Makers of flight and vehicle simulators, and laboratories that shake components, need a platform that moves a cabin or test rig in all six directions. The product is a servo-hydraulic hexapod motion platform. It is bolted to a hall floor, runs two shifts a day, and is fed by the customer's power unit and control cabinet.

People work close to it. If power, oil pressure or the stop circuit drops out, the payload must stay where it is, and one person must then be able to lower it without mains power. Play from wear must be removable by the customer's fitter without new bearings. The hall is dry, at 5 to 35 °C. ISO 4413 applies.

The maker is a medium-sized machine builder with its own cutting, welding, machining and assembly shops. Foundries, forges, moulders, platers, grinders, sheet-metal firms and hydraulic dealers are within reach.

| Item | Target or limit |
|---|---|
| Payload | 1,000 kg, centre of mass up to 0.5 m above the mounting face |
| Travel from mid-position, one axis at a time | ±150 mm surge, sway, heave; ±15° roll, pitch; ±20° yaw |
| Speed | 450 mm/s; 35°/s |
| Acceleration | 0.5 g |
| Payload adaptor | twelve M16 screws: three groups 120° apart, each of two rows 480 and 700 mm from the centre, 330 mm between screws |
| Mounting face at mid-height | at most 1.7 m above the floor |
| Floor space, without supply lines | within a 2.6 m circle |
| Mass, without power unit | at most 1,200 kg |
| Oil supply | 125 bar; up to 520 L/min for half a second |
| Electrical | 24 V, ±10 V commands, SSI position signals |
| Floor | concrete, M20 anchors |
| Volume | 10 a year |
| Direct cost, without power unit and cabinet | €60,000 |

---

## What the travel asks of a leg

Six equal legs run from three floor corners to three points under the top frame. The lower ball centres lie on a 1,771 mm circle and the upper ones on 1,201 mm, 1,035 mm higher at mid-height. A leg is then √(555² + 30² + 1,035²) = 1,175 mm long and leans 28°.

Roll gives the shortest leg, 1,043 mm, and pitch the longest, 1,312 mm. That is 268 mm of stroke. With a 25 mm cushion at each end it makes 318, so the stroke is 320 mm, from 1,018 to 1,338 mm between balls. A 250 mm stroke would not reach.

Heave sets the speed: at the top a leg moves at 450 × 1,185/1,309 = 407 mm/s, so I rate it at 410.

I estimate the moving frame at 330 kg. At 0.5 g upward from the lowest position, each leg carries 1,330 × 9.81 × 1.5 / 6 / 0.847 = 3.9 kN. Sideways acceleration with a high centre of mass brings the worst leg to about 10 kN, an estimate still to be tested.

## Bore: between the oil supply and a soft leg

| Bore | Push at 125 bar | Flow, six legs at 410 mm/s | Result |
|---|---|---|---|
| 50 mm | 24.5 kN | 290 L/min | strong enough, but a softer oil column |
| 63 mm | 39 kN | 460 L/min | chosen |
| 80 mm | 63 kN | 742 L/min | exceeds the 520 L/min supply |

Oil stiffness grows with piston area, so 63 mm gives 1.6 times the cap-side stiffness of 50 mm. With a 35 mm rod the leg pulls 27 kN.

If the ring side is blocked, its pressure rises to 125 × 3,117/2,155 = 181 bar. The head then lifts with 18.1 × π/4 × (64² − 35²) = 41 kN. Four M12 tie rods, drawn to 15 kN each, hold it with 60 kN.

A tie-rod cylinder suits ten platforms a year. Its barrel is a sawn length of ready-honed tube, and its blocks are milled bar. A welded cylinder would need its bore finished after welding.

The position sensor screws into the cap, and its probe runs inside the hollow rod. A short tube carries the leg force round the sensor head. Four separate stay rods hold this tube and the foot plate, so the sensor comes out without taking barrel or gland apart.

## Staying up without supply

| Means | Verdict |
|---|---|
| Clamp on each rod | lengthens every leg and adds six costly units |
| Spool valve alone | leaks, so the payload sinks |
| Pilot-opened double check on each cap | chosen |

The check valve is flanged to the cap, and a steel tube leads from it to the head, so no hose lies between a check and its chamber. A pilot hose from the pressure gallery holds both checks open while supply stands. At a 3:1 ratio they need about 181/3 = 60 bar. When the mains are vented they shut.

Locked oil gains roughly 10 bar per kelvin, so each check has a 160 bar thermal relief. Needle valves on the manifolds join both lines to the return. A hand pump, which the customer's power unit must have along with a valve that vents the mains, then opens the checks and lets the platform sink, at an estimated 7 mm/s.

## Joints that swing 45° and can be tightened

With every combination of leg stops counted, an upper joint swings up to 45°. Ordinary spherical rod ends tilt far less. Universal joints would swing enough, but need a cross and four bearings in each of twelve places.

I use 100 mm balls in split housings. Each housing leans 30°, close to the leg's 28°, so the swing is shared about evenly. A deep bronze socket takes the push: 39 kN over about 3,850 mm² is 10 MPa with the leg square to its housing. The cup must leave the stud room, so it is shallow: 27 kN over about 870 mm² is 31 MPa at full pull, again with the leg square.

A shim between the halves is ground to suit each joint, and ground again as the bronze wears. A free lower ball would let the barrel spin and twist its hoses. A hardened 10 mm pin in the socket therefore runs in a track in each lower ball. The upper balls are unbroken.

Each housing has a 45° conical pilot. Straight pilots leaning six ways would jam when the platform is lowered onto them.

## Frames within the mass limit

A 25 mm plate over the top frame's outline would weigh about 300 kg. The chosen 100 × 50 × 4 tube is 7.1 m long in all and weighs about 61 kg, or 140 kg with corner pads and hub. The adaptor's rows lie over three 25 mm corner pads, which carry the screw threads. Payload force passes from the pads into the brackets without crossing the tubes, and spacer sleeves keep the screws from crushing them.

The base is a triangle of paired 100 mm square tubes with twelve M20 anchors. Jigs locate all twelve joint seats for welding, and the controller takes surveyed ball positions. This avoids machining whole frames.

## Materials and processes at ten a year

The cost aim rules out casting patterns and press dies. Even the housings, 120 bases and 120 caps a year, are turned from billet: a casting would still need its pilot, bore and seam machined.

| Pieces | Material | Process and what it asks |
|---|---|---|
| Frame beams | S235 hollow section | sawn; straight or 30° cuts |
| Plates, ribs, seats, brackets | S235 | laser-cut; tabs locate the pedestals |
| Housings | C45 | turned, drilled |
| Sockets, cups, glands | phosphor bronze | turned from tube |
| Ball studs | 42CrMo4 | turned, milled, ground, chromed |
| Barrels, sensor tubes | S355 | sawn from tube, ends machined |
| Heads, caps, foot plates | C45 | milled from flat bar |
| Pistons; rods | C45 | turned; rods also ground and chromed |
| Tie and stay rods | 42CrMo4 | cut, threaded |
| Joint shims | stainless 430 | laser-cut, ground to suit |
| Manifolds | aluminium 6061-T6 | milled, cross-drilled from the faces |
| Junction box | S235 sheet | laser-cut, bent, TIG-welded |

Valves, checks, sensors, seals, guide pins, fittings and hoses are bought.

## Oil and signals

Valves on the legs would swing with their electronics. One central block would need longer hoses. Three manifolds, one on each side of the base, serve two legs each.

A leg passes 77 L/min, which is 6.4 m/s in its DN16 hose. Two legs make 5.2 m/s in the DN25 mains. These are high speeds, and I estimate that load, seals and losses take 78 bar going out and 97 coming in empty, of the 125 available.

A box in the middle of the base distributes 24 V and gathers the signals. Two relays in series switch each bank of three valves. Sensor power stays on.

## Putting it together and keeping it running

Frames are welded and painted. Cylinders are filled, bled and tested on the bench, and joints are shimmed there. The lower joints and foot plates go on first, then the cylinders, then the upper joints. A fixture holds the legs while a crane lowers the platform.

Grease nipples are in the housing sides. To regrind a shim, the joint is unbolted from its seat, because the two screws that keep it shut are at the back. The shim then comes off over the ball. Five legs cannot hold the platform, so three props bolted between base and top frame must first carry it and its payload, 1,330 kg in all; they have to be designed before release.

## Check against the brief

| Target | Verdict |
|---|---|
| Payload, 0.5 g | to be tested; about 10 kN estimated against 27 kN pull |
| Travel | met as drawn, one axis at a time: legs of 1,043 to 1,312 mm between stops at 1,018 and 1,338 mm; only about 0.5 mm remains before the lower cushion and 1.5 mm before the upper one, so welding scatter may bring a leg into them at full roll or pitch; before release that scatter has to be worked out, and the cushions shortened or stroke and mid-height raised to clear them |
| Speed | to be tested; leg rating 410 mm/s against 407, pressure margin estimated; 35°/s about the middle of the upper balls asks less, at most 0.611 × 600 = 367 mm/s |
| Adaptor, floor anchors | met in layout: twelve M16 points, 330 mm apart in rows at 480 and 700 mm, and twelve holes for M20; the anchors' pull in the concrete has yet to be worked out |
| Mounting face | met: 1.52 m of 1.7 m |
| Floor circle | met: 2.32 m of 2.6 m over the anchor plates, without the fence named below |
| Mass | to be weighed; estimated at 0.95 to 1.1 t |
| Oil flow | met for half a second: 460 of 520 L/min; a full-speed heave through all 300 mm takes at least 300/450 = 0.67 s, so the buyer must say what the supply gives after the first half second |
| Electrical interface | met: 24 V valves and sensors, ±10 V commands, SSI positions |
| Holding and lowering | to be tested; the buyer has yet to confirm the power unit's hand pump and vent valve |
| Wear take-up | met for the ball seats if the fitter has the use of a surface grinder, within the shims' 1 to 2 mm range; not for the guide pins: before release, a pin softer than the track must replace the hardened one and take the wear, so that the fitter can renew it; that pairing needs a wear test |
| ISO 4413, hall temperature, two-shift duty | to be assessed and tested |
| Ten a year | met: no process needs casting patterns or press dies |
| €60,000 | not costed; served by sawn tube, laser-cut plate, honed stock and surveyed joints |

Some weak spots remain. Full travel is not available on several axes at once, which the brief does not ask. The joints have no boots, and must get them unless the duty test shows that grease keeps dust out. After a burst hose, a leg runs on for about 0.1 s until the fault is detected and the checks shut. That could crush someone standing close, so before release a fence with its gate in the stop circuit must keep people out of reach while the mains are live. Its distance has to be worked out from the payload's size, how far it reaches with the legs at their stops, and the measured run-on, and it takes hall floor outside the 2.6 m circle. As people are to work close by, it is an open question to the buyer whether that floor is free and whether their work can wait until the mains are vented. The model does not yet include this fence or the three props, and it still has the hardened guide pins instead of the softer ones.

design.py (build123d, millimetres) builds the pieces and their assembly, and ends with product, the parts list, where each made piece names the folder of its shop programs. Its other words: bodies: what moves as one, the first standing still; joins: how the copies of a body hold; joints: a tree, each at 0 in the pose drawn; stops: copies that meet at the end of a range; loops: pins that close a linkage; cables: drawn only; order: each copy with the way it comes from, and how far; show: about six seconds of the product at work; carries: the load of its use; yearly: how many are made in a year; spec: the ratings, loads, sizes and flows of such a product; drives: what moves each axis; tools: tool points with their payload. Part 1 of 3:

FILE: design.py
"""Six-axis servo-hydraulic motion platform for 1000 kg: six tie-rod cylinders on twelve ball joints."""

from collections import namedtuple
from math import acos, asin, atan2, cos, degrees, radians, sin, sqrt, tan

from build123d import *


# ---------------------------------------------------------------- kinematics
SIDES = (0, 120, 240)  # the front side, and its two turned copies
LOW_X, LOW_Y, LOW_Z = 690, 555, 260  # lower ball of the front right leg: along, out, above the floor
UP_X, UP_Y, UP_Z = 135, 585, 1295
YAW = 15
SEAT_TILT = 30  # every housing leans toward its leg
SWING = 48  # of an upper stud in its housing; the legs' stops, in any combination, come at 45
LOW_SWING, LEAN_OUT, LEAN_IN = 35, 25, 21  # of a lower stud, about its guide pin and along its track; the stops come at 31, 22 and 18
LEG_CLOCKS = (0, 0, 0, 65, 0, 0)  # how a dowel clocks each barrel on its stud

# ---------------------------------------------------------------- base
BASE_OUT = 750  # middle to the outer face of a side
BEAM, BEAM_WALL, BEAM_R = 100, 5, 10
SPOKE_GAP = 30  # middle to the end of a spoke
VENT = 6  # every closed tube has one underneath
PLATE = 12  # ribs, cheeks, feet and pads
CORNER_OUT = 1040  # middle to the inner face of a corner plate
CORNER_W, GABLE_W, GABLE_EAVE, GABLE_TOP = 520, 410, 250, 320
SOLE_W, SOLE_L = 510, 420
RIB_L, RIB_TAB = 260, (120, 220)
LOW_SEAT, LOW_SEAT_CUT, SEAT_T = 212, 58, 20
LOW_CHEEK_Y, LOW_CHEEK_FROM, LOW_CHEEK_TO = 94, 636, 750
CHEEK_TAB, TAB_DEPTH, TAB_PLAY = 50, 9, 0.2  # tabs locate ribs and cheeks
FOOT_X, FOOT_L, FOOT_W = 675, 200, 115
ANCHOR_D, ANCHOR_PITCH = 22, 110  # for M20 floor anchors
DECK = (440, 340, 8)
PAD = (210, 150)  # under a manifold

# ---------------------------------------------------------------- top frame, heights above the upper balls
TOP_Z, TOP_SHORT, TOP_LONG = 225, 750, 598  # top face; middle to a short side and to a long side
TOP_W, TOP_H, TOP_WALL, TOP_R = 100, 50, 4, 8
CROSS_OUT = 530  # middle to the outer face of a cross beam
HUB_AF, HUB_BORE = 180, 80
TOP_PAD_W, TOP_PAD_L, TOP_PAD_T = 510, 300, 25
TOP_PAD_WINDOW = (280, 110)
SLEEVE_D, SLEEVE_X, SLEEVE_THREAD, SLEEVE_BORE = 30, 165, 16, 17.5  # twelve M16 payload points, tapped in the pads
CHEEK_T, CHEEK_W, EAR_T = 20, 410, 20
CHEEK_WINDOW = ((166, 150), (119, 102), (64, 102), (0, 68))
UP_SEAT_L = 224
EAR_W, EAR_BOLT_X, EAR_BOLT_PITCH = 80, 230, 210
EAR_DOWEL, EAR_DOWEL_L, DOWEL_FIT, DOWEL_Y = 12, 40, 0.02, 30  # tight in the pad
DOWEL_PLAY, DOWEL_SLOT = 0.03, (15, 12.06)  # a bracket takes one dowel in a hole, and the other in a slot that points at it

# ---------------------------------------------------------------- ball joint, heights from the ball's centre
BALL_D, BALL_PLAY, BALL_FLAT, CHROME = 100, 0.1, 46, 0.02  # the chrome takes 0.04 of the play
NECK_D, NECK_R, NECK_TO = 28, 6, 66
COLLAR_D, COLLAR_FROM, STUD_L, COLLAR_AF, FLATS_L = 48, 86, 115, 41, 18
CLOCK_D, CLOCK_L, CLOCK_R, CLOCK_SUNK = 5, 14, 19, 8  # the dowel between stud and foot plate
END_THREAD, END_PITCH, END_L = 27, 2, 36  # M27x2 x 36, a rod end of ISO 6020-2
END_RELIEF_D, END_RELIEF_L, END_SEAL_D = 24, 3.5, 28  # the piston's relief holds an O-ring
HOUSING_D, HOUSING_BACK, SEAM, HOUSING_FACE, MOUTH_D, FLARE = 200, 44, 5, 33, 106, 7
SHIM_D, SHIM_BORE, SHIM_T, SHIM_BLANK = 199, 132, 1.5, 2  # in the seam; ground to suit its joint, between 1 and 2
SPIGOT_D, SPIGOT_L, PILOT_PLAY, HOUSING_HOLE = 110, 6, 0.3, 70  # a pilot of 45 degrees, so that the platform comes straight down on all six
CLOSING_D, CLOSING_L, CLOSING_HEAD, CLOSING_SINK = 6, 60, 13.44, 0.3  # two screws keep a joint shut off its seat
BOLT_CIRCLE, BOLTS, BOLT_D, BOLT_L = 170, 6, 12, 90
BOLT_HOLE, BOLT_WELL, BOLT_SINK = 13.5, 20, 8
CUP_D, CUP_H, CUP_PLAY, CUP_GAP = 118, 18, 0.1, 2  # the cup takes the leg's pull, and stands clear of the socket
SOCKET_H, SOCKET_BORE = 38, 68  # the socket takes the leg's push
GREASE_Z, NIPPLE_SINK = 26, 16
CUP_GREASE_Z, GREASE_W, GREASE_DEPTH = 8, 3, 2  # a groove in each sliding face
LINK_R, LINK_D, RING_WAY = 63, 4, (130, 10)  # the grease's way up to the seam, and round the cup: diameter, top
GROOVE_GAP, GROOVE_END_R = 45, 16  # the socket's groove stops short of the guide pin: degrees to each side, and its run-out
PIN_D, PIN_L, PIN_TIP, PIN_FIT = 10, 22, 39.5, 0.03  # the hardened guide pin of a lower joint, against spin
PIN_DIP = 30  # it lies so far below the ball's equator that its track stays under the cup
TRACK_W, TRACK_FLOOR, TRACK_CORNER, TRACK_BLEND = 10.1, 36, 4, 1.5  # the track in the ball: width, radius of its floor, inside corners, rim
TRACK_TOP, TRACK_TO = -1, 70  # the height of its shut end, and the degrees below the equator at which it runs out to the flat
KEY_R, KEY_TURN = 48, 45  # the dowel that keeps a lower socket from turning
SLIP = 0.05  # of the gland and the barrel's spigots in their bores
EDGE = 1  # chamfers

# ---------------------------------------------------------------- cylinder 63/35 x 320, heights above the lower ball
BORE, ROD_D, ROD_PLAY = 63, 35, 0.08  # the chrome takes 0.04 of the play
SHUT, STROKE = 1018, 320  # ball to ball, fully in; the platform's ranges take 1043 to 1312, and end short of the cushions
TUBE_D, BLOCK, BLOCK_CUT = 75, 100, 4
RECESS, RECESS_D = 3, 75.3  # centres the sensor tube
TIE_D, TIE_PITCH, TIE_THREAD, TIE_OVER = 12, 74, 35, 17
TIE_IN = 18  # tie rods screw into the cap from above, and stay rods from below
FOOT_T, SENSOR_ROOM, CAP_T, BARREL_L, HEAD_T, RETAINER_T = 40, 128, 45, 470, 45, 15
FOOT_PILOT, FOOT_WEB, FOOT_HOLE, NUT_WELL = 3, 12, 28, 62  # the stud's collar sits in the foot plate, and its nut inside
FOOT_Z = STUD_L - FOOT_PILOT
CAP_Z = FOOT_Z + FOOT_T + SENSOR_ROOM
BARREL_Z = CAP_Z + CAP_T
HEAD_Z = BARREL_Z + BARREL_L
RETAINER_Z = HEAD_Z + HEAD_T
TIE_Z, STAY_Z = BARREL_Z - TIE_IN, FOOT_Z - TIE_OVER
TIE_L, STAY_L = RETAINER_Z + RETAINER_T + TIE_OVER - TIE_Z, CAP_Z + TIE_IN - STAY_Z
LOCK_L, CAP_PORT_Z, LOCK_PORT_Y, JUMPER_X = 50, 25, 30, 22  # the lock valve on the cap's side
PILOT_X = 14  # its pilot port, underneath
LOCK_SCREWS, LOCK_GRIP = [(y, CAP_PORT_Z + z) for y in (-9, 9) for z in (-13, 13)], 40
LOCK_RING = (16, 2, 1.5)  # the O-ring on its flange: bore, cord, depth of its seat
BACKUP_T = 1.4  # a PTFE ring behind each O-ring that holds the pressure against a gap
PLUG_SEAT, PLUG_L, PLUG_GROOVE = 64, 20, (4, 8 + BACKUP_T, 59.4)  # spigots in the barrel's bored ends: groove from, to, root
# With its valve stuck open, a leg slows from 0.57 to between 0.06 and 0.2 m/s in a cushion, at 2 g and under 200 bar.
CUSHION_D, CUSHION_L, CUSHION_STRAIGHT, CUSHION_PLAY, CUSHION_TAPER = 40, 25, 10, 0.14, 0.4  # at both ends
CAP_FLOOR, CAP_BLEED_Z = 19, 34  # of the cushion's well
SENSOR_RING, SENSOR_GROOVE = (24, 2.5), (22.4, 29, 1.9)  # under the sensor's flat flange: inside, outside, depth
HEAD_PORT_Z, DRAIN_Z = 16, 32.5
GLAND_D, GLAND_SLEEVE_D, GLAND_FLANGE_D, GLAND_FLANGE_T, GLAND_NOSE = 56, 50, 64, 4, 14
GLAND_FROM, GLAND_BODY = 7, 22
GLAND_RINGS, GLAND_RING_W, GLAND_RING_ROOT = (24.5, 36), 3.3, 52.1
ROD_SEALS, ROD_SEAL_W, ROD_SEAL_D = (17, 24), 3.2, 42.3  # grooves to ISO 7425-2
DRAIN_W, DRAIN_DEPTH = 3, 1.5
WIPER_Z, WIPER_W, WIPER_D = 52, 4.2, 42.6
GUIDE_Z, GUIDE_W, GUIDE_D, GLAND_RELIEF = 38, 9.7, 38, 0.3  # outside the seals the rod runs on a PTFE strip, clear of the bronze
PISTON_L = BARREL_L - 2 * PLUG_L - STROKE
PISTON_PLAY, PISTON_SEAL, WEAR_BAND, BAND_Z = 0.5, (52, 4.2), (60, 9.7), 5  # groove root and width
MAGNET_D, MAGNET_T, MAGNET_CIRCLE, MAGNET_POCKET, PROBE_WAY = 33, 11, 24, 15, 13.5
ROD_L = SHUT - (BARREL_Z + PLUG_L + PISTON_L + CUSHION_L + STUD_L)
ROD_BORE, ROD_AF, ROD_FLATS_L = 16, 32, 14  # the flats never pass the seals
SENSOR_D, SENSOR_L, PROBE_D, PROBE_L = 44, 72, 10, 440  # 30 null zone, 350 measured, 60 dead zone
SENSOR_OUT_Z, OUTLET_THREAD, OUTLET_NUT, OUTLET_L, SENSOR_PLUG_L = 26, 16, 5, 15, 40  # the sensor's M12 outlet on its tube, and the cable's plug
BAR = 125  # of the supply
RELIEF_BAR = 160  # of the lock valve's thermal reliefs, at the cylinder's rating

# ---------------------------------------------------------------- hydraulics
G18, G14, G38, G12, G1 = (9.73, 0.907, 8.8), (13.16, 1.337, 11.8), (16.66, 1.337, 15), (20.96, 1.814, 19), (33.25, 2.309, 30.5)  # ISO 228 ports: thread, pitch, drill
OIL_WAY = 14  # drillings and fittings between a valve and its cap
MANIFOLD, MANIFOLD_OUT = (180, 130, 130), 655
VALVE_X, VALVE_Y = 38, -20
VALVE_SCREWS = ((-15.5, -20.25), (-16.25, 20.25), (16.25, 20.25), (15.5, -20.25))  # ISO 4401-03
VALVE_PORTS = {"P": (10.4, 1.25), "T": (-10.4, 1.25), "A": (0, -7.55), "B": (0, 9.95)}  # ISO 4401-03
LEVELS, GALLERY_Y, GALLERY_D, FEED_OFFSET = {"P": 106, "T": 54, "A": 102, "B": 42}, 37, 25, 14  # drillings
MANIFOLD_SCREWS, MANIFOLD_SINK = [(x, y) for x in (-72, 72) for y in (-53, 8)], 10.5
LOWERING_Y, CAVITY_THREAD, CAVITY_STEPS, CAVITY_NOSE = -30, 16, (12, 23, 31), 10  # a lowering valve's cavity, M16x1.5: depths of thread, side port and nose
NEEDLE_STUD = 9
DOWNPIPE, DOWNPIPE_D, TANK_WAY, TANK_WAY_D = (73, -25), 8, (-22, 72), 6  # from their side ports (x, y) to the return (y, z)
VALVE_W, VALVE_BODY, VALVE_H, VALVE_GRIP, SOLENOID_L = 48, 70, 50, 42, 80
SOLENOID_Z, SOLENOID_SCREWS, SOLENOID_HEAD = 27, 32, (7, 4)  # four screws hold each solenoid: their pitch, and their heads
DRIVER_L, DRIVER_H, DRIVER_COVER, DRIVER_FOOT, DRIVER_FLUTES = 85, 78, 7, 9, (18, 30, 42, 54)
HOSE_D, MAIN_D, PILOT_D = 24, 35, 12  # over compact hoses of DN16, DN25 and DN6
END_REACH, ELBOW_RISE, ELBOW_REACH = 62, 56, 54  # of a hose fitting with a nut of 22
HOSE_SCALE, MAIN_SCALE, PILOT_SCALE = 27 / 22, 41 / 22, 17 / 22  # the fittings grow with their nuts
JUMPER_D, JUMPER_WALL, JUMPER_BEND, JUMPER_R, JUMPER_TOP = 16, 2, 30, 48, 115  # the steel tube to the head: its dog-leg, and the straight above it
COUPLING_STOP, COUPLING_SOCKET, TUBE_ELBOW_RISE, TUBE_ELBOW_STOP = 18, 16, 60, 25  # cutting-ring fittings to ISO 8434-1, 16S

# ---------------------------------------------------------------- junction box
BOX, BOX_T, BOX_END_T = (400, 300, 200), 2, 5
BOX_SCREWS = [(x, y) for x in (-175, 175) for y in (-125, 125)]
LID_LIP, LID_PLAY, LID_LIFT, LID_HOLE = 24, 1.5, 2, 6.6
LID_TAB, LID_SCREWS = (24, 30, 8), [(x, y) for x in (-183, 183) for y in (-70, 70)]  # the lid is drawn down on four tabs
GASKET_W, GASKET_T = 14, 3
GLAND_YS, GLAND_ZS = (-50, 10, 70), (110, 75)  # valve cables above sensor cables
TRUNK_Y, TRUNK_ZS = -110, (105, 70)
EARTH_Z, LUG_T, LUG_L = 35, 0.8, 20
BOARD, BOARD_T, STANDOFF = (300, 160), 1.6, 10
BOARD_SCREWS = [(x, y) for x in (-143, -42, 78, 143) for y in (-73, 73)] + [(x, 0) for x in (-143, -62, 18, 98)]
CHANNEL_XS, PLUG_PITCH, PLUG_H = range(-82, 119, 40), 3.81, 22
VALVE_ROW, TRUNK_ROW, SENSOR_ROW, SUPPLY_AT, STOP_AT = 16, -16, -48, (-128, -16), (-130, 51)
CABLE_D, TRUNK_D = 6, 13

SIN, COS, TAN = sin(radians(SEAT_TILT)), cos(radians(SEAT_TILT)), tan(radians(SEAT_TILT))
COS30 = cos(radians(30))
X, Y, Z = Vector(1, 0, 0), Vector(0, 1, 0), Vector(0, 0, 1)
UPWARD = (Align.CENTER, Align.CENTER, Align.MIN)
DOWNWARD = (Align.CENTER, Align.CENTER, Align.MAX)
COARSE = {3: 0.5, 4: 0.7, 5: 0.8, 6: 1, 8: 1.25, 10: 1.5, 12: 1.75, 16: 2}
POINT, POINTED, JIG_POINT = 140, 25, 118  # the carbide drills' point, the size above which they are flat, and the drill press's point

# A hole from its mouth: drill and depth, and for a tapped one its thread, pitch and threaded length.
Drilling = namedtuple("Drilling", "at along d depth thread pitch threaded", defaults=(0, 0, 0))


def tapped(at, along, thread, threaded, depth=None, pitch=None):
    pitch = pitch or COARSE[thread]
    return Drilling(at, along, round(thread - pitch + 0.001, 1), depth or threaded + 3 * pitch, thread, pitch, threaded)


def port(at, along, size, threaded):
    thread, pitch, core = size
    return Drilling(at, along, core, round(threaded + 1.6 * pitch, 1), thread, pitch, threaded)


def drill(holes, angle=POINT):
    """Drills and taps the part that is being built."""
    for hole in holes:
        with Locations(Plane(hole.at, z_dir=hole.along)):
            Cylinder(hole.d / 2, hole.depth, align=UPWARD, mode=Mode.SUBTRACT)
            if hole.thread:
                Cylinder(hole.thread / 2, hole.threaded, align=UPWARD, mode=Mode.SUBTRACT)
            if hole.d <= POINTED:
                with Locations((0, 0, hole.depth)):
                    Cone(hole.d / 2, 0, hole.d / 2 / tan(radians(angle / 2)), align=UPWARD, mode=Mode.SUBTRACT)


def flat(points, plane=Plane.XY):
    """A sketch through the corners; a third number rounds that corner."""
    with BuildSketch(plane) as sketch:
        with BuildLine():
            Polyline(*[p[:2] for p in points], close=True)
        make_face()
        for p in points:
            if len(p) > 2:
                fillet(sketch.vertices().sort_by_distance((*p[:2], 0))[0], p[2])
    return sketch.sketch


def half_section(points):
    """The section of a turned piece about z, from (diameter, height) corners."""
    return flat([(d / 2, z) for d, z in points], Plane.XZ)


def both_sides(half):
    """An outline from its right half."""
    return [*half, *[(-p[0], *p[1:]) for p in reversed(half) if p[0]]]


def rectangle(w, h, r):
    return both_sides([(w / 2, -h / 2, r), (w / 2, h / 2, r)])


def around(diameter, count, start=0):
    return [(diameter / 2 * cos(radians(start + 360 * k / count)), diameter / 2 * sin(radians(start + 360 * k / count))) for k in range(count)]


def groove(d, root, start, width):
    return [(d, start), (root, start), (root, start + width), (d, start + width)]


def on_ball(z, d=BALL_D):
    """The ball's diameter at that height."""
    return 2 * sqrt((d / 2) ** 2 - z * z)


# ================================================================ frames
# A length of hollow section along x: its length on the centre line, and its mitre (+: longer at +y).
Tube = namedtuple("Tube", "w h wall r length mitre sleeves", defaults=((),))


def chord(out, limit):
    """The length of a line at that distance from the middle, between two faces at 30 degrees."""
    return 2 * (limit - out / 2) / COS30


OUTER_OUT, INNER_OUT = BASE_OUT - BEAM / 2, BASE_OUT - 1.5 * BEAM
SHORT_OUT, LONG_OUT, CROSS_MID = TOP_SHORT - TOP_W / 2, TOP_LONG - TOP_W / 2, CROSS_OUT - TOP_W / 2
BASE_SECTION, TOP_SECTION = (BEAM, BEAM, BEAM_WALL, BEAM_R), (TOP_W, TOP_H, TOP_WALL, TOP_R)
OUTER_BEAM = Tube(*BASE_SECTION, chord(OUTER_OUT, CORNER_OUT), 30)
INNER_BEAM = Tube(*BASE_SECTION, chord(INNER_OUT, CORNER_OUT), 30)
BASE_SPOKE = Tube(*BASE_SECTION, BASE_OUT - 2 * BEAM - SPOKE_GAP, 0)
SHORT_BEAM = Tube(*TOP_SECTION, chord(SHORT_OUT, LONG_OUT), -30, (-SLEEVE_X, SLEEVE_X))
LONG_BEAM = Tube(*TOP_SECTION, chord(LONG_OUT, SHORT_OUT), -30)
CROSS_BEAM = Tube(*TOP_SECTION, chord(CROSS_MID, TOP_LONG - TOP_W), 30, (-SLEEVE_X, SLEEVE_X))
TOP_SPOKE = Tube(*TOP_SECTION, CROSS_OUT - TOP_W - HUB_AF / 2, 0)


def hollow_section(tube):
    with BuildPart() as part:
        with BuildSketch(Plane.YZ):
            RectangleRounded(tube.w, tube.h, tube.r)
            RectangleRounded(tube.w - 2 * tube.wall, tube.h - 2 * tube.wall, tube.r - tube.wall, mode=Mode.SUBTRACT)
        extrude(amount=tube.length / 2 + tube.w, both=True)
        for end in (1, -1):
            split(bisect_by=Plane((end * tube.length / 2, 0, 0), z_dir=(end, -tan(radians(tube.mitre)), 0)), keep=Keep.BOTTOM)
        with Locations((0, 0, -tube.h / 2)):
            Cylinder(VENT / 2, tube.wall, align=UPWARD, mode=Mode.SUBTRACT)
        for x in tube.sleeves:
            with Locations((x, 0)):
                Hole(SLEEVE_D / 2)
    return part.part


def make_outer_beam():
    return hollow_section(OUTER_BEAM)


def make_inner_beam():
    return hollow_section(INNER_BEAM)


def make_base_spoke():
    return hollow_section(BASE_SPOKE)


def make_short_beam():
    return hollow_section(SHORT_BEAM)


def make_long_beam():
    return hollow_section(LONG_BEAM)


def make_cross_beam():
    return hollow_section(CROSS_BEAM)


def make_top_spoke():
    return hollow_section(TOP_SPOKE)


SOLE_TOP = BEAM + PLATE
LOW_SEAT_X, LOW_SEAT_Z = LOW_X + HOUSING_BACK * SIN, LOW_Z - HOUSING_BACK * COS  # middle of a lower seat
UP_SEAT_X, UP_SEAT_Z = UP_X - HOUSING_BACK * SIN, HOUSING_BACK * COS  # middle of an upper seat
V_TIP = UP_SEAT_Z - UP_SEAT_X * TAN
TOP_PAD_Z = TOP_Z - TOP_H - TOP_PAD_T
BRACKET_MID, BRACKET_INSIDE = TOP_SHORT - TOP_PAD_L / 2, TOP_PAD_L - 2 * CHEEK_T


def under_seat(x):
    """The height of a lower seat's underside above the sole."""
    return LOW_SEAT_Z + (x - LOW_SEAT_X) * TAN - SEAT_T / COS - SOLE_TOP


CORNER_OUTLINE = both_sides([(CORNER_W / 2, 0), (CORNER_W / 2, SOLE_TOP), (GABLE_W / 2, SOLE_TOP), (GABLE_W / 2, GABLE_EAVE), (0, GABLE_TOP)])
CORNER_SLOT = both_sides([(PLATE / 2 + TAB_PLAY, RIB_TAB[0] - TAB_PLAY), (PLATE / 2 + TAB_PLAY, RIB_TAB[1] + TAB_PLAY)])


def make_corner_plate():
    with BuildPart() as part:
        extrude(flat(CORNER_OUTLINE), PLATE, Z)
        extrude(flat(CORNER_SLOT), PLATE, Z, mode=Mode.SUBTRACT)
    return part.part


def sole_slot(s, y):
    """For the tab of a cheek that stands y beside the left or the right ball."""
    middle, long, wide = (LOW_CHEEK_FROM + LOW_CHEEK_TO) / 2, CHEEK_TAB / 2 + TAB_PLAY, PLATE / 2 + TAB_PLAY
    spots = [Vector(s * (middle + a * long), y - LOW_Y + b * wide).rotate(Axis.Z, s * SIDES[1]) for a, b in ((-1, -1), (1, -1), (1, 1), (-1, 1))]
    return [(p.X, p.Y - CORNER_OUT + SOLE_L / 2) for p in spots]


SOLE_OUTLINE = rectangle(SOLE_W, SOLE_L, 3)
SOLE_SLOTS = [sole_slot(s, y) for s in (-1, 1) for y in (-LOW_CHEEK_Y, LOW_CHEEK_Y)]


def make_pedestal_sole():
    with BuildPart() as part:
        extrude(flat(SOLE_OUTLINE), PLATE, Z)
        for slot in SOLE_SLOTS:
            extrude(flat(slot), PLATE, Z, mode=Mode.SUBTRACT)
    return part.part


RIB_OUTLINE = [(-RIB_L, SOLE_TOP), (0, SOLE_TOP), (0, RIB_TAB[0]), (TAB_DEPTH, RIB_TAB[0]), (TAB_DEPTH, RIB_TAB[1]), (0, RIB_TAB[1]),
               (0, GABLE_TOP), (-RIB_L, GABLE_TOP - RIB_L * COS30 * TAN)]


def make_pedestal_rib():
    """Its tab is plug-welded in the corner plate's slot."""
    with BuildPart() as part:
        extrude(flat(RIB_OUTLINE), PLATE, Z)
    return part.part


LOW_CHEEK_L = LOW_CHEEK_TO - LOW_CHEEK_FROM
TAB_FROM, TAB_TO = (LOW_CHEEK_L - CHEEK_TAB) / 2, (LOW_CHEEK_L + CHEEK_TAB) / 2
LOW_CHEEK_OUTLINE = [(0, 0), (TAB_FROM, 0), (TAB_FROM, -TAB_DEPTH), (TAB_TO, -TAB_DEPTH), (TAB_TO, 0), (LOW_CHEEK_L, 0),
                     (LOW_CHEEK_L, under_seat(LOW_CHEEK_TO)), (0, under_seat(LOW_CHEEK_FROM))]


def make_pedestal_cheek():
    with BuildPart() as part:
        extrude(flat(LOW_CHEEK_OUTLINE), PLATE, Z)
    return part.part


SEAT_HOLES = [tapped((x, y, SEAT_T), -Z, BOLT_D, SEAT_T) for x, y in around(BOLT_CIRCLE, BOLTS)]
LOW_SEAT_OUTLINE = [(-LOW_SEAT / 2, -LOW_SEAT / 2, 10), (LOW_SEAT / 2 - LOW_SEAT_CUT, -LOW_SEAT / 2), (LOW_SEAT / 2, LOW_SEAT_CUT - LOW_SEAT / 2),
                    (LOW_SEAT / 2, LOW_SEAT / 2 - LOW_SEAT_CUT), (LOW_SEAT / 2 - LOW_SEAT_CUT, LOW_SEAT / 2), (-LOW_SEAT / 2, LOW_SEAT / 2, 10)]
UP_SEAT_FROM = SEAT_T * TAN - UP_SEAT_X / COS  # the two seats of a bracket meet back to back
UP_SEAT_OFFSET = BRACKET_MID - UP_Y


def up_seat_outline():
    return [(x, y - UP_SEAT_OFFSET) for x, y in ((UP_SEAT_FROM, -BRACKET_INSIDE / 2), (UP_SEAT_FROM + UP_SEAT_L, -BRACKET_INSIDE / 2),
                                                 (UP_SEAT_FROM + UP_SEAT_L, BRACKET_INSIDE / 2), (UP_SEAT_FROM, BRACKET_INSIDE / 2))]


SEAT_BORE = SPIGOT_D - 2 * (SPIGOT_L + EDGE)


def seat(outline, *faces):
    with BuildPart() as part:
        extrude(flat(outline), SEAT_T, Z)
        with Locations(*faces):
            CounterSinkHole(SEAT_BORE / 2, SPIGOT_D / 2, counter_sink_angle=90)
        drill(SEAT_HOLES)
    return part.part


def make_lower_seat():
    return seat(LOW_SEAT_OUTLINE, Pos(0, 0, SEAT_T))


def make_upper_seat():
    """The same from both faces, so that it serves left and right."""
    return seat(up_seat_outline(), Pos(0, 0, SEAT_T), Rot(180, 0, 0))


ANCHOR_OUTLINE = both_sides([(FOOT_L / 2, -FOOT_W, 3), (FOOT_L / 2, 0)])
ANCHORS = [(s * ANCHOR_PITCH / 2, -FOOT_W / 2) for s in (-1, 1)]


def make_anchor_plate():
    with BuildPart() as part:
        extrude(flat(ANCHOR_OUTLINE), PLATE, Z)
        with Locations(*ANCHORS):
            Hole(ANCHOR_D / 2)
    return part.part


GUSSET_OUTLINE = [(0, 0), (FOOT_W - 3, 0), (FOOT_W - 3, 6), (PLATE, BEAM - PLATE), (0, BEAM - PLATE)]


def make_anchor_gusset():
    with BuildPart() as part:
        extrude(flat(GUSSET_OUTLINE), PLATE, Z)
    return part.part


DECK_OUTLINE = rectangle(*DECK[:2], 20)
DECK_HOLES = [tapped((x, y, DECK[2]), -Z, 6, DECK[2]) for x, y in BOX_SCREWS]


def make_deck():
    with BuildPart() as part:
        extrude(flat(DECK_OUTLINE), DECK[2], Z)
        drill(DECK_HOLES)
    return part.part


PAD_OUTLINE = rectangle(*PAD, 6)
PAD_HOLES = [tapped((x, y, PLATE), -Z, 10, PLATE) for x, y in MANIFOLD_SCREWS]


def make_manifold_pad():
    with BuildPart() as part:
        extrude(flat(PAD_OUTLINE), PLATE, Z)
        drill(PAD_HOLES)
    return part.part


HUB_OUTLINE = around(HUB_AF / COS30, 6)


def make_top_hub():
    with BuildPart() as part:
        extrude(flat(HUB_OUTLINE), TOP_H, Z)
        Hole(HUB_BORE / 2)
    return part.part


TOP_PAD_OUTLINE, TOP_PAD_OPENING = rectangle(TOP_PAD_W, TOP_PAD_L, 3), rectangle(*TOP_PAD_WINDOW, 25)
EAR_BOLTS = [(x, y) for x in (-EAR_BOLT_X, EAR_BOLT_X) for y in (-EAR_BOLT_PITCH / 2, EAR_BOLT_PITCH / 2)]
PAYLOAD_POINTS = [(x, BRACKET_MID - out) for out in (SHORT_OUT, CROSS_MID) for x in CROSS_BEAM.sleeves]
TOP_PAD_HOLES = [*[tapped((x, y, 0), Z, 16, TOP_PAD_T) for x, y in EAR_BOLTS], *[tapped((x, y, 0), Z, SLEEVE_THREAD, TOP_PAD_T) for x, y in PAYLOAD_POINTS]]
TOP_PAD_DOWELS = [Drilling((x, DOWEL_Y, 0), Z, EAR_DOWEL - DOWEL_FIT, TOP_PAD_T) for x in (-EAR_BOLT_X, EAR_BOLT_X)]


def make_corner_pad():
    with BuildPart() as part:
        extrude(flat(TOP_PAD_OUTLINE), TOP_PAD_T, Z)
        extrude(flat(TOP_PAD_OPENING), TOP_PAD_T, Z, mode=Mode.SUBTRACT)
        drill(TOP_PAD_HOLES + TOP_PAD_DOWELS)
    return part.part


SLEEVE_OUTSIDE = [(SLEEVE_D - 0.4 - 2 * EDGE, 0), (SLEEVE_D - 0.4, EDGE), (SLEEVE_D - 0.4, TOP_H - EDGE), (SLEEVE_D - 0.4 - 2 * EDGE, TOP_H)]


def make_payload_sleeve():
    """A spacer through the beam: the payload's bolt draws it down on the pad, and loads no weld."""
    with BuildPart() as part:
        revolve(half_section([(SLEEVE_BORE, 0), *SLEEVE_OUTSIDE, (SLEEVE_BORE, TOP_H)]), Axis.Z)
    return part.part


CHEEK_HALF = [(0, V_TIP), (CHEEK_W / 2, V_TIP + CHEEK_W / 2 * TAN), (CHEEK_W / 2, TOP_PAD_Z - EAR_T, 3), (TOP_PAD_W / 2, TOP_PAD_Z - EAR_T),
              (TOP_PAD_W / 2, TOP_PAD_Z), *CHEEK_WINDOW]
CHEEK_OUTLINE = both_sides(CHEEK_HALF)


def make_bracket_cheek():
    with BuildPart() as part:
        extrude(flat(CHEEK_OUTLINE), CHEEK_T, Z)
    return part.part


EAR_OUTLINE = [(x, y) for x, y, _ in rectangle(EAR_W, BRACKET_INSIDE, 0)]
EAR_HOLE_X, EAR_HOLE_D = EAR_BOLT_X - TOP_PAD_W / 2 + EAR_W / 2, 17.5
EAR_HOLES = [(EAR_HOLE_X, y) for y in (-EAR_BOLT_PITCH / 2, EAR_BOLT_PITCH / 2)]
EAR_DOWEL_HOLE = Drilling((EAR_HOLE_X, DOWEL_Y, EAR_T), -Z, EAR_DOWEL + DOWEL_PLAY, EAR_T)


def make_bracket_ear():
    """One ear places the bracket with its hole, and the other, turned round, squares it with its slot: the dowels' pitch may be off by 1.5."""
    with BuildPart() as part:
        extrude(flat(EAR_OUTLINE), EAR_T, Z)
        with Locations(*EAR_HOLES):
            Hole(EAR_HOLE_D / 2)
        drill([EAR_DOWEL_HOLE])
        with BuildSketch():
            with Locations((EAR_HOLE_X, -DOWEL_Y)):
                SlotOverall(*DOWEL_SLOT)
        extrude(amount=EAR_T, mode=Mode.SUBTRACT)
        chamfer([edge for edge in part.edges().group_by(Axis.Z)[-1] if abs(abs(edge.center().Y) - DOWEL_Y) < EAR_DOWEL], EDGE / 2)
    return part.part


# ================================================================ ball joint
CAP_SEAM = SEAM + SHIM_T
HOUSING_HOLES = [Drilling((x, y, HOUSING_FACE), -Z, BOLT_HOLE, HOUSING_FACE + HOUSING_BACK) for x, y in around(BOLT_CIRCLE, BOLTS)]
CLOSING_SCREWS, CLOSING_HOLE, CLOSING_CONE = around(BOLT_CIRCLE, 2, 30), 6.6, CLOSING_HEAD + 2 * CLOSING_SINK
CLOSING_THREADS = [tapped((x, y, CAP_SEAM), Z, CLOSING_D, 15) for x, y in CLOSING_SCREWS]
BASE_OUTSIDE = [(SPIGOT_D - PILOT_PLAY - 2 * SPIGOT_L, -HOUSING_BACK - SPIGOT_L), (SPIGOT_D - PILOT_PLAY, -HOUSING_BACK),
                (HOUSING_D - 2 * EDGE, -HOUSING_BACK), (HOUSING_D, EDGE - HOUSING_BACK), (HOUSING_D, SEAM - EDGE / 2), (HOUSING_D - EDGE, SEAM)]
BASE_INSIDE = [(CUP_D + 2 * EDGE, SEAM), (CUP_D, SEAM - EDGE), (CUP_D, -SOCKET_H), (HOUSING_HOLE, -SOCKET_H), (HOUSING_HOLE, -HOUSING_BACK - SPIGOT_L)]
NIPPLE_AT, NIPPLE_WELL = (0, -HOUSING_D / 2, -GREASE_Z), 14
GREASE_HOLES = [tapped((0, NIPPLE_SINK - HOUSING_D / 2, -GREASE_Z), Y, 6, 8, depth=(HOUSING_D - CUP_D) / 2 - NIPPLE_SINK + 1)]
LINK_HOLES = [Drilling((0, -LINK_R, SEAM), -Z, LINK_D, SEAM + GREASE_Z)]
CLOCK_HOLE = CLOCK_D + 0.1
KEY_HOLE = Drilling((*around(2 * KEY_R, 1, KEY_TURN)[0], -SOCKET_H), -Z, CLOCK_HOLE, CLOCK_L / 2)


def make_housing_base():
    """The grease nipple is sunk in its side, and feeds the socket and, through the seam, the cup."""
    with BuildPart() as part:
        revolve(half_section(BASE_OUTSIDE + BASE_INSIDE), Axis.Z)
        drill(HOUSING_HOLES)
        with Locations(*[Plane((x, y, -HOUSING_BACK), z_dir=-Z) for x, y in CLOSING_SCREWS]):
            CounterSinkHole(CLOSING_HOLE / 2, CLOSING_CONE / 2, counter_sink_angle=90)
        with Locations(Plane(NIPPLE_AT, z_dir=Y)):
            Cylinder(NIPPLE_WELL / 2, NIPPLE_SINK, align=UPWARD, mode=Mode.SUBTRACT)
        drill([*GREASE_HOLES, *LINK_HOLES, KEY_HOLE])
    return part.part


CAP_OUTSIDE = [(HOUSING_D - EDGE, CAP_SEAM), (HOUSING_D, CAP_SEAM + EDGE / 2), (HOUSING_D, HOUSING_FACE - 2 * EDGE), (HOUSING_D - 4 * EDGE, HOUSING_FACE)]
CAP_INSIDE = [(MOUTH_D + 2 * FLARE, HOUSING_FACE), (MOUTH_D, HOUSING_FACE - FLARE), (MOUTH_D, CUP_H), (CUP_D, CUP_H), (CUP_D, RING_WAY[1]), (RING_WAY[0], CAP_SEAM)]


def make_housing_cap():
    """Centred by the cup, which stands out of the base; its wide lead-in carries the grease round. The flared mouth and the sunk bolts clear the stud."""
    with BuildPart() as part:
        revolve(half_section(CAP_OUTSIDE + CAP_INSIDE), Axis.Z)
        with Locations(*[hole.at for hole in HOUSING_HOLES]):
            CounterBoreHole(BOLT_HOLE / 2, BOLT_WELL / 2, BOLT_SINK)
        drill(CLOSING_THREADS)
    return part.part


SHIM_HOLES = [(0, 0, SHIM_BORE), *[(x, y, BOLT_HOLE) for x, y in around(BOLT_CIRCLE, BOLTS)], *[(x, y, CLOSING_HOLE) for x, y in CLOSING_SCREWS]]


def make_joint_shim():
    """Ground to the gap that its joint shows without it, plus 0.02 for the grease, and again as the bronze wears. The gaps scatter by 0.15 about the size drawn."""
    with BuildPart() as part:
        Cylinder(SHIM_D / 2, SHIM_T, align=UPWARD)
        for x, y, d in SHIM_HOLES:
            with Locations((x, y)):
                Hole(d / 2)
    return part.part


# A bronze shell round the ball: its height, where its sphere ends, and the height of its grease groove.
Shell = namedtuple("Shell", "high lip grease")
CUP, SOCKET = Shell(CUP_H, CUP_H, CUP_GREASE_Z), Shell(SOCKET_H, on_ball(SOCKET_BORE / 2) / 2, GREASE_Z)
CUP_OUT, CUP_FROM, SOCKET_GROOVE = CUP_D - CUP_PLAY, CUP_GAP / 2, (CUP_D - 3, GREASE_Z - 2, 4)


def closed_by(shell):
    """How far the shimmed housing sets a shell's sphere past the ball's centre, so that it bears on the chrome."""
    return (BALL_PLAY / 2 - CHROME) * BALL_D / 2 / shell.lip


def shell_outside(shell):
    return [(CUP_OUT - EDGE, CUP_FROM), (CUP_OUT, CUP_FROM + EDGE / 2), (CUP_OUT, shell.high - EDGE), (CUP_OUT - 2 * EDGE, shell.high)]


def shell_groove(shell):
    return round(on_ball(shell.grease)) + 2 * GREASE_DEPTH, shell.grease - GREASE_W / 2, GREASE_W


def shell_holes(shell):
    return [Drilling((s * CUP_D / 2, 0, shell.grease), X * -s, GREASE_W - 0.5, (CUP_D - shell_groove(shell)[0]) / 2 + 1) for s in (-1, 1)]


def ball_shell(shell):
    """Grease comes from outside through two holes."""
    with BuildPart() as part:
        revolve(half_section([(SOCKET_BORE, CUP_FROM), *shell_outside(shell), (SOCKET_BORE, shell.high)]), Axis.Z)
        with Locations((0, 0, -closed_by(shell))):
            Sphere(BALL_D / 2, mode=Mode.SUBTRACT)
        drill(shell_holes(shell))
    return part.part


def make_ball_cup():
    with BuildPart() as part:
        add(ball_shell(CUP))
        revolve(half_section(groove(SOCKET_BORE, *shell_groove(CUP))), Axis.Z, mode=Mode.SUBTRACT)
    return part.part


PIN_WAY = Y.rotate(Axis.X, PIN_DIP)
PIN_HOLE = Drilling(PIN_WAY * (BALL_D / 2 - EDGE), PIN_WAY, PIN_D + PIN_FIT, PIN_TIP + PIN_L - BALL_D / 2 + EDGE)
SOCKET_KEYS = [Drilling((x, y, SOCKET_H), -Z, CLOCK_HOLE, CLOCK_L / 2 + 0.5) for x, y in around(2 * KEY_R, 2, KEY_TURN)]


def make_ball_socket():
    """Its grease groove never meets the ball's track. It goes in either way round, with the guide pin on the side that the leg leans to."""
    root, start, width = shell_groove(SOCKET)
    with BuildPart() as part:
        add(ball_shell(SOCKET))
        revolve(half_section(groove(CUP_D, *SOCKET_GROOVE)), Axis.Z, mode=Mode.SUBTRACT)
        with BuildSketch(Plane.XY.offset(start)):
            SlotArc(Edge.make_circle(root / 2 - GROOVE_END_R, start_angle=90 + GROOVE_GAP, end_angle=450 - GROOVE_GAP), 2 * GROOVE_END_R)
        extrude(amount=width, mode=Mode.SUBTRACT)
        drill([PIN_HOLE, *SOCKET_KEYS], JIG_POINT)
    return part.part


def threaded_end(z):
    """M27x2 on a shoulder at that height, with its relief."""
    return [(END_RELIEF_D, z), (END_RELIEF_D, z + END_RELIEF_L), (END_THREAD, z + END_RELIEF_L + 1.5), (END_THREAD, z + END_L - 1.5), (END_THREAD - 3, z + END_L)]


STUD_BALL = BALL_D - BALL_PLAY
NECK_FROM = sqrt((STUD_BALL / 2 + NECK_R) ** 2 - (NECK_D / 2 + NECK_R) ** 2)
BLEND = STUD_BALL / 2 / (STUD_BALL / 2 + NECK_R)
BALL_TOP = ((NECK_D + 2 * NECK_R) * BLEND, NECK_FROM * BLEND)  # where the neck's radius leaves the ball
STUD_SHANK = [(NECK_D, NECK_FROM), (NECK_D, NECK_TO), (COLLAR_D, COLLAR_FROM), (COLLAR_D, STUD_L - EDGE), (COLLAR_D - 2 * EDGE, STUD_L), *threaded_end(STUD_L)]
FLATS_Z = COLLAR_FROM + 4
STUD_HOLES = [Drilling((CLOCK_R, 0, STUD_L), -Z, CLOCK_HOLE, CLOCK_SUNK)]


def make_ball_stud():
    """The upper stud, with an unbroken ball."""
    with BuildPart() as part:
        with BuildSketch(Plane.XZ):
            with BuildLine():
                shank = [(d / 2, z) for d, z in STUD_SHANK]
                rim, top = (on_ball(BALL_FLAT, STUD_BALL) / 2, -BALL_FLAT), (BALL_TOP[0] / 2, BALL_TOP[1])
                ThreePointArc(rim, (STUD_BALL / 2, 0), top)
                RadiusArc(top, shank[0], NECK_R)
                Polyline(*shank, (0, STUD_L + END_L), (0, -BALL_FLAT), rim)
            make_face()
        revolve(axis=Axis.Z)
        with BuildSketch(Plane.YZ):
            with Locations(*[(s * (COLLAR_AF + COLLAR_D) / 2, FLATS_Z + FLATS_L / 2) for s in (-1, 1)]):
                RectangleRounded(COLLAR_D, FLATS_L, EDGE)
        extrude(amount=COLLAR_D / 2, both=True, mode=Mode.SUBTRACT)
    return part.part


def track_ends(r):
    """The centres (x, z) of the track's corners at its shut end and at its run-out, at that radius."""
    z = TRACK_TOP - TRACK_CORNER
    return (sqrt(r * r - z * z), z), (r * cos(radians(TRACK_TO)), -r * sin(radians(TRACK_TO)))


def make_guided_ball_stud():
    """The lower stud. Its track runs on the guide pin, so that the barrel can swing but not spin; it is shut toward the mouth, and its rim is rounded."""
    top, end = track_ends(TRACK_FLOOR + TRACK_CORNER)
    with BuildPart(mode=Mode.PRIVATE) as track:
        with BuildSketch(Plane.XZ):
            with BuildLine():
                RadiusArc(top, end, TRACK_FLOOR + TRACK_CORNER)
                Polyline(end, (end[0], -BALL_D), (BALL_D, -BALL_D), (BALL_D, top[1]), top)
            make_face()
        extrude(amount=TRACK_W / 2 - TRACK_CORNER, both=True)
        offset(amount=TRACK_CORNER)
    with BuildPart() as part:
        add(make_ball_stud())
        add(track.part, mode=Mode.SUBTRACT)
        ball = part.faces().filter_by(GeomType.SPHERE).sort_by(SortBy.AREA)[-1]
        fillet([edge for edge in ball.edges() if edge in part.edges(Select.NEW) and (edge @ 0.5).Z > 0.1 - BALL_FLAT], TRACK_BLEND)
        drill(STUD_HOLES)
    return part.part


# ================================================================ cylinder
TIES = [(x, y) for x in (-TIE_PITCH / 2, TIE_PITCH / 2) for y in (-TIE_PITCH / 2, TIE_PITCH / 2)]
TIE_HOLE = 13


def block_outline():
    half, cut = BLOCK / 2, BLOCK_CUT
    return both_sides([(half - cut, -half), (half, cut - half), (half, half - cut), (half - cut, half)])


def tie_holes(top):
    return [Drilling((x, y, top), -Z, TIE_HOLE, top) for x, y in TIES]


def barrel_plug(z, way):
    """The spigot that centres the barrel, with its lead-in and the groove for an O-ring and its back-up ring."""
    start, end, root = PLUG_GROOVE
    d = PLUG_SEAT - SLIP
    return [(0, z), *[(a, z + way * b) for a, b in ((d, 0), *groove(d, root, start, end - start), (d, PLUG_L - EDGE), (d - 2 * EDGE, PLUG_L), (0, PLUG_L))]]


BLEED_DEPTH, BLEED_BALL, BLEED_SCREW, BLEED_CORE, BLEED_HOLE = 14, 6, 8, 6.8, 3
BLEED_SEAT = BLEED_DEPTH + (BLEED_CORE - BLEED_HOLE) / 2 / tan(radians(POINT / 2)) - sqrt(BLEED_BALL ** 2 - BLEED_HOLE ** 2) / 2  # to the ball's centre


def bleed(at, along, depth):
    """A grub screw presses a ball on a small hole."""
    return [tapped(at, along, BLEED_SCREW, 11.5, BLEED_DEPTH), Drilling(at, along, BLEED_HOLE, depth)]


FOOT_FLOOR, FOOT_PILOT_D = FOOT_PILOT + FOOT_WEB, COLLAR_D + 0.1
FOOT_BORE = [(FOOT_PILOT_D + EDGE, 0), (FOOT_PILOT_D, EDGE / 2), (FOOT_PILOT_D, FOOT_PILOT), (FOOT_HOLE, FOOT_PILOT), (FOOT_HOLE, FOOT_FLOOR),
             (NUT_WELL, FOOT_FLOOR), (NUT_WELL, FOOT_T - RECESS), (RECESS_D, FOOT_T - RECESS), (RECESS_D, FOOT_T)]
CLOCK_HOLES = [Drilling((*around(2 * CLOCK_R, 1, -clock)[0], FOOT_PILOT), Z, CLOCK_HOLE, CLOCK_L - CLOCK_SUNK + 1) for clock in sorted(set(LEG_CLOCKS))]


def make_foot_plate():
    """Sits on the stud's collar, with the dowel in the hole for its leg; a socket wrench draws the nut in its well."""
    with BuildPart() as part:
        extrude(flat(block_outline()), FOOT_T, Z)
        revolve(half_section([(0, 0), *FOOT_BORE, (0, FOOT_T)]), Axis.Z, mode=Mode.SUBTRACT)
        drill(tie_holes(FOOT_T) + CLOCK_HOLES)
    return part.part


def tube_section(length, mouth):
    """mouth: the bore's corners at either end, from its face inward."""
    return [(TUBE_D - EDGE, 0), (TUBE_D, EDGE / 2), (TUBE_D, length - EDGE / 2), (TUBE_D - EDGE, length), *[(d, length - z) for d, z in mouth], *mouth[::-1]]


SENSOR_TUBE_MOUTH = [(BORE + EDGE, 0), (BORE, EDGE)]
BARREL_MOUTH = [(PLUG_SEAT + 2 * EDGE, 0), (PLUG_SEAT, 3 * EDGE), (PLUG_SEAT, PLUG_L), (BORE, PLUG_L + 2 * EDGE)]
SENSOR_TUBE_L, SENSOR_FLAT, SENSOR_FLAT_L = SENSOR_ROOM + 2 * RECESS, 2, 24
SENSOR_TUBE_HOLES = [tapped((TUBE_D / 2, 0, SENSOR_OUT_Z), -X, OUTLET_THREAD, 8, 9, 1.5)]


def make_sensor_tube():
    """Carries the leg's force round the head of the position sensor."""
    with BuildPart() as part:
        revolve(half_section(tube_section(SENSOR_TUBE_L, SENSOR_TUBE_MOUTH)), Axis.Z)
        with Locations((TUBE_D / 2 - SENSOR_FLAT, 0, SENSOR_OUT_Z)):
            Box(2 * SENSOR_FLAT, TUBE_D, SENSOR_FLAT_L, align=(Align.MIN, Align.CENTER, Align.CENTER), mode=Mode.SUBTRACT)
        drill(SENSOR_TUBE_HOLES)
    return part.part


def make_barrel():
    """Of cylinder tube 63 H8 x 75, which is sold honed; its ends are bored for the spigots, and lead the piston's seal in."""
    with BuildPart() as part:
        revolve(half_section(tube_section(BARREL_L, BARREL_MOUTH)), Axis.Z)
    return part.part


CAP_BLEED, CAP_PORT, CAP_WELL = (-BLOCK / 2, 0, CAP_BLEED_Z), (BLOCK / 2, 0, CAP_PORT_Z), CAP_T + PLUG_L - CAP_FLOOR
SENSOR_PORT = [tapped((0, 0, RECESS), Z, 18, CAP_FLOOR - RECESS, pitch=1.5)]  # M18x1.5
CAP_HOLES = [
    *[tapped((x, y, z), Z * s, TIE_D, TIE_IN + 3, TIE_IN + 7) for z, s in ((0, 1), (CAP_T, -1)) for x, y in TIES],
    Drilling(CAP_PORT, -X, OIL_WAY, (BLOCK - CUSHION_D) / 2 + 2), *[tapped((BLOCK / 2, y, z), -X, 6, 12) for y, z in LOCK_SCREWS],
    *bleed(CAP_BLEED, X, (BLOCK - CUSHION_D) / 2 + 1)]  # on the side that lies uppermost


def make_cylinder_cap():
    """The lock valve is flanged on its port, and the sensor seals on an O-ring in its underside."""
    with BuildPart() as part:
        extrude(flat(block_outline()), CAP_T, Z)
        revolve(half_section(barrel_plug(CAP_T, 1)), Axis.Z)
        with Locations((0, 0, CAP_FLOOR)):
            Cylinder(CUSHION_D / 2, CAP_WELL, align=UPWARD, mode=Mode.SUBTRACT)
        Cylinder(RECESS_D / 2, RECESS, align=UPWARD, mode=Mode.SUBTRACT)
        revolve(half_section(groove(*SENSOR_GROOVE[:2], RECESS, SENSOR_GROOVE[2])), Axis.Z, mode=Mode.SUBTRACT)
        drill(SENSOR_PORT + CAP_HOLES)
    return part.part


JUMPER_BORE = JUMPER_D - 2 * JUMPER_WALL
HEAD_BLEED, HEAD_DRAIN = (0, -BLOCK / 2, HEAD_PORT_Z), (-BLOCK / 2, 0, DRAIN_Z)
HEAD_BORE = [(CUSHION_D, -PLUG_L), (CUSHION_D, CUSHION_L - PLUG_L), (GLAND_D, CUSHION_L - PLUG_L), (GLAND_D, HEAD_T - GLAND_FLANGE_T - EDGE),
             (GLAND_D + 2 * EDGE, HEAD_T - GLAND_FLANGE_T), (GLAND_FLANGE_D + 0.4, HEAD_T - GLAND_FLANGE_T), (GLAND_FLANGE_D + 0.4, HEAD_T)]
HEAD_HOLES = [
    *tie_holes(HEAD_T),
    port((BLOCK / 2, 0, HEAD_PORT_Z), -X, G12, 17), Drilling((BLOCK / 2, 0, HEAD_PORT_Z), -X, JUMPER_BORE, 25),
    port(HEAD_DRAIN, X, G18, 10), Drilling(HEAD_DRAIN, X, 3, 24),  # gland drain, open to the air
    *bleed(HEAD_BLEED, Y, 23)]


def make_cylinder_head():
    with BuildPart() as part:
        extrude(flat(block_outline()), HEAD_T, Z)
        revolve(half_section(barrel_plug(0, -1)), Axis.Z)
        revolve(half_section([(0, -PLUG_L), *HEAD_BORE, (0, HEAD_T)]), Axis.Z, mode=Mode.SUBTRACT)
        drill(HEAD_HOLES)
    return part.part


RETAINER_HOLE = GLAND_SLEEVE_D + 1


def make_gland_retainer():
    with BuildPart() as part:
        extrude(flat(block_outline()), RETAINER_T, Z)
        Hole(RETAINER_HOLE / 2)
        with Locations(*TIES):
            Hole(TIE_HOLE / 2)
    return part.part


GLAND_TOP, GLAND_BODY_D = HEAD_T + GLAND_NOSE, GLAND_D - SLIP

GLAND_OUTER_GROOVES = [(GLAND_RING_ROOT, GLAND_RINGS[0], GLAND_RING_W + BACKUP_T), (GLAND_D - 2 * DRAIN_DEPTH, DRAIN_Z - DRAIN_W / 2, DRAIN_W),
                       (GLAND_RING_ROOT, GLAND_RINGS[1], GLAND_RING_W)]
GLAND_INNER_GROOVES = [*[(ROD_SEAL_D, z, ROD_SEAL_W) for z in ROD_SEALS], (ROD_D + 2 * DRAIN_DEPTH, DRAIN_Z - DRAIN_W / 2, DRAIN_W),
                       (GUIDE_D, GUIDE_Z, GUIDE_W), (WIPER_D, WIPER_Z, WIPER_W)]
GLAND_OUTSIDE = [(GLAND_SLEEVE_D - 2 * EDGE, GLAND_FROM), (GLAND_SLEEVE_D, GLAND_FROM + EDGE), (GLAND_SLEEVE_D, GLAND_BODY - 3), (GLAND_BODY_D, GLAND_BODY),
                 (GLAND_BODY_D, HEAD_T - GLAND_FLANGE_T), (GLAND_FLANGE_D, HEAD_T - GLAND_FLANGE_T), (GLAND_FLANGE_D, HEAD_T), (GLAND_SLEEVE_D, HEAD_T),
                 (GLAND_SLEEVE_D, GLAND_TOP - EDGE), (GLAND_SLEEVE_D - 2 * EDGE, GLAND_TOP)]
GLAND_FREE, GLAND_STEP = ROD_D + GLAND_RELIEF, ROD_SEALS[1] + ROD_SEAL_W / 2
GLAND_INSIDE = [(GLAND_FREE + EDGE, GLAND_TOP), (GLAND_FREE, GLAND_TOP - EDGE / 2), (GLAND_FREE, GLAND_STEP), (ROD_D, GLAND_STEP),
                (ROD_D, GLAND_FROM + EDGE), (ROD_D + 2 * EDGE, GLAND_FROM)]
GLAND_HOLES = [Drilling((-GLAND_D / 2, 0, DRAIN_Z), X, 2, 10)]


def make_gland():
    """The rod's bearing. From the oil outward: a bronze land, two seals, a drain groove, a guide strip and a wiper; two O-rings outside, the first with a back-up ring."""
    with BuildPart() as part:
        revolve(half_section(GLAND_OUTSIDE + GLAND_INSIDE), Axis.Z)
        for cut in GLAND_OUTER_GROOVES:
            revolve(half_section(groove(GLAND_D, *cut)), Axis.Z, mode=Mode.SUBTRACT)
        for cut in GLAND_INNER_GROOVES:
            revolve(half_section(groove(ROD_D - 1, *cut)), Axis.Z, mode=Mode.SUBTRACT)
        drill(GLAND_HOLES)
    return part.part


PISTON_D, PISTON_TOP = BORE - PISTON_PLAY, PISTON_L + CUSHION_L
SPEAR_D = CUSHION_D - CUSHION_PLAY
SPEAR = [(SPEAR_D, 0), (SPEAR_D, CUSHION_STRAIGHT), (SPEAR_D - CUSHION_TAPER, CUSHION_L - EDGE / 2), (SPEAR_D - CUSHION_TAPER - EDGE, CUSHION_L)]
BAND_ZS, PISTON_SEAL_Z = (BAND_Z, PISTON_L - BAND_Z - WEAR_BAND[1]), (PISTON_L - PISTON_SEAL[1]) / 2
PISTON_GROOVES = [(PISTON_SEAL[0], PISTON_SEAL_Z, PISTON_SEAL[1]), *[(WEAR_BAND[0], z, WEAR_BAND[1]) for z in BAND_ZS]]
PISTON_LOW = [*[(d, -z) for d, z in SPEAR[::-1]], (PISTON_D - 2 * EDGE, 0), (PISTON_D, EDGE)]
PISTON_HIGH = [(d, PISTON_L - z) for d, z in PISTON_LOW[::-1]]
PISTON_OUTSIDE = [*PISTON_LOW, *PISTON_HIGH, *threaded_end(PISTON_TOP)]
MAGNET_Z = MAGNET_POCKET - CUSHION_L
PISTON_INSIDE = [(PROBE_WAY, PISTON_TOP + END_L), (PROBE_WAY, MAGNET_Z), (MAGNET_D + 0.4, MAGNET_Z), (MAGNET_D + 0.4, -CUSHION_L)]
MAGNET_SCREWS = around(MAGNET_CIRCLE, 2)
PISTON_HOLES = [*[tapped((x, y, MAGNET_Z), Z, 4, 8) for x, y in MAGNET_SCREWS], *[Drilling((x, y, 0), Z, 4, 4) for x, y in around(50, 2, 90)]]


def make_piston():
    """Its tapered collars throttle the last of the stroke; a pin spanner tightens it on the rod."""
    with BuildPart() as part:
        revolve(half_section(PISTON_OUTSIDE + PISTON_INSIDE), Axis.Z)
        for cut in PISTON_GROOVES:
            revolve(half_section(groove(BORE, *cut)), Axis.Z, mode=Mode.SUBTRACT)
        drill(PISTON_HOLES)
    return part.part


ROD_OUT, ROD_THREADED, ROD_CORE = ROD_D - ROD_PLAY, END_L + 2, END_THREAD - END_PITCH
ROD_WELL, ROD_PLUG, ROD_PLUG_THREAD, ROD_PLUG_DEPTH = ROD_THREADED + 6, (18, 1.5, 16.5), 16, 22  # M18x1.5: thread, pitch, drill
ROD_END = [(ROD_OUT, 3), (ROD_OUT - 2, 0), (END_SEAL_D + EDGE, 0), (END_SEAL_D, EDGE), (END_SEAL_D, END_RELIEF_L), (END_THREAD, END_RELIEF_L), (END_THREAD, ROD_THREADED),
           (ROD_CORE, ROD_THREADED), (ROD_CORE, ROD_WELL), (ROD_BORE, ROD_WELL + (ROD_CORE - ROD_BORE) / 2 / tan(radians(POINT / 2)))]
ROD_TIP = [(d, ROD_L - z) for d, z in (*ROD_END[:2], (END_THREAD + EDGE, 0), (END_THREAD, EDGE / 2), (END_THREAD, ROD_THREADED), (ROD_CORE, ROD_THREADED), (ROD_CORE, ROD_WELL),
                                       (ROD_PLUG[0], ROD_WELL), (ROD_PLUG[0], ROD_WELL + ROD_PLUG_THREAD), (ROD_PLUG[2], ROD_WELL + ROD_PLUG_THREAD),
                                       (ROD_PLUG[2], ROD_WELL + ROD_PLUG_DEPTH), (ROD_BORE, ROD_WELL + ROD_PLUG_DEPTH))]


def make_piston_rod():
    """Hollow for the sensor's probe; a plug under the ball stud keeps the oil in, and lets the air out when the cylinder is filled on the test bench."""
    with BuildPart() as part:
        revolve(half_section(ROD_END + ROD_TIP[::-1]), Axis.Z)
        with Locations(*[(0, s * (ROD_AF + ROD_D) / 2, ROD_L) for s in (-1, 1)]):
            Box(ROD_D, ROD_D, ROD_FLATS_L, align=DOWNWARD, mode=Mode.SUBTRACT)
    return part.part


def threaded_rod(length):
    with BuildPart() as part:
        Cylinder(TIE_D / 2, length, align=UPWARD)
        chamfer(part.edges().filter_by(GeomType.CIRCLE), EDGE)
    return part.part


def make_tie_rod():
    return threaded_rod(TIE_L)


def make_stay_rod():
    """Holds sensor tube and foot plate under the cap, so that they come off with the cylinder shut."""
    return threaded_rod(STAY_L)


JUMPER_L = BARREL_L + HEAD_PORT_Z - TUBE_ELBOW_STOP - COUPLING_STOP
JUMPER_JOG = Vector(TUBE_ELBOW_RISE - JUMPER_X, -LOCK_PORT_Y)
JUMPER_CORNER, JUMPER_SLANT = JUMPER_R * tan(radians(JUMPER_BEND / 2)), JUMPER_JOG.length / sin(radians(JUMPER_BEND))
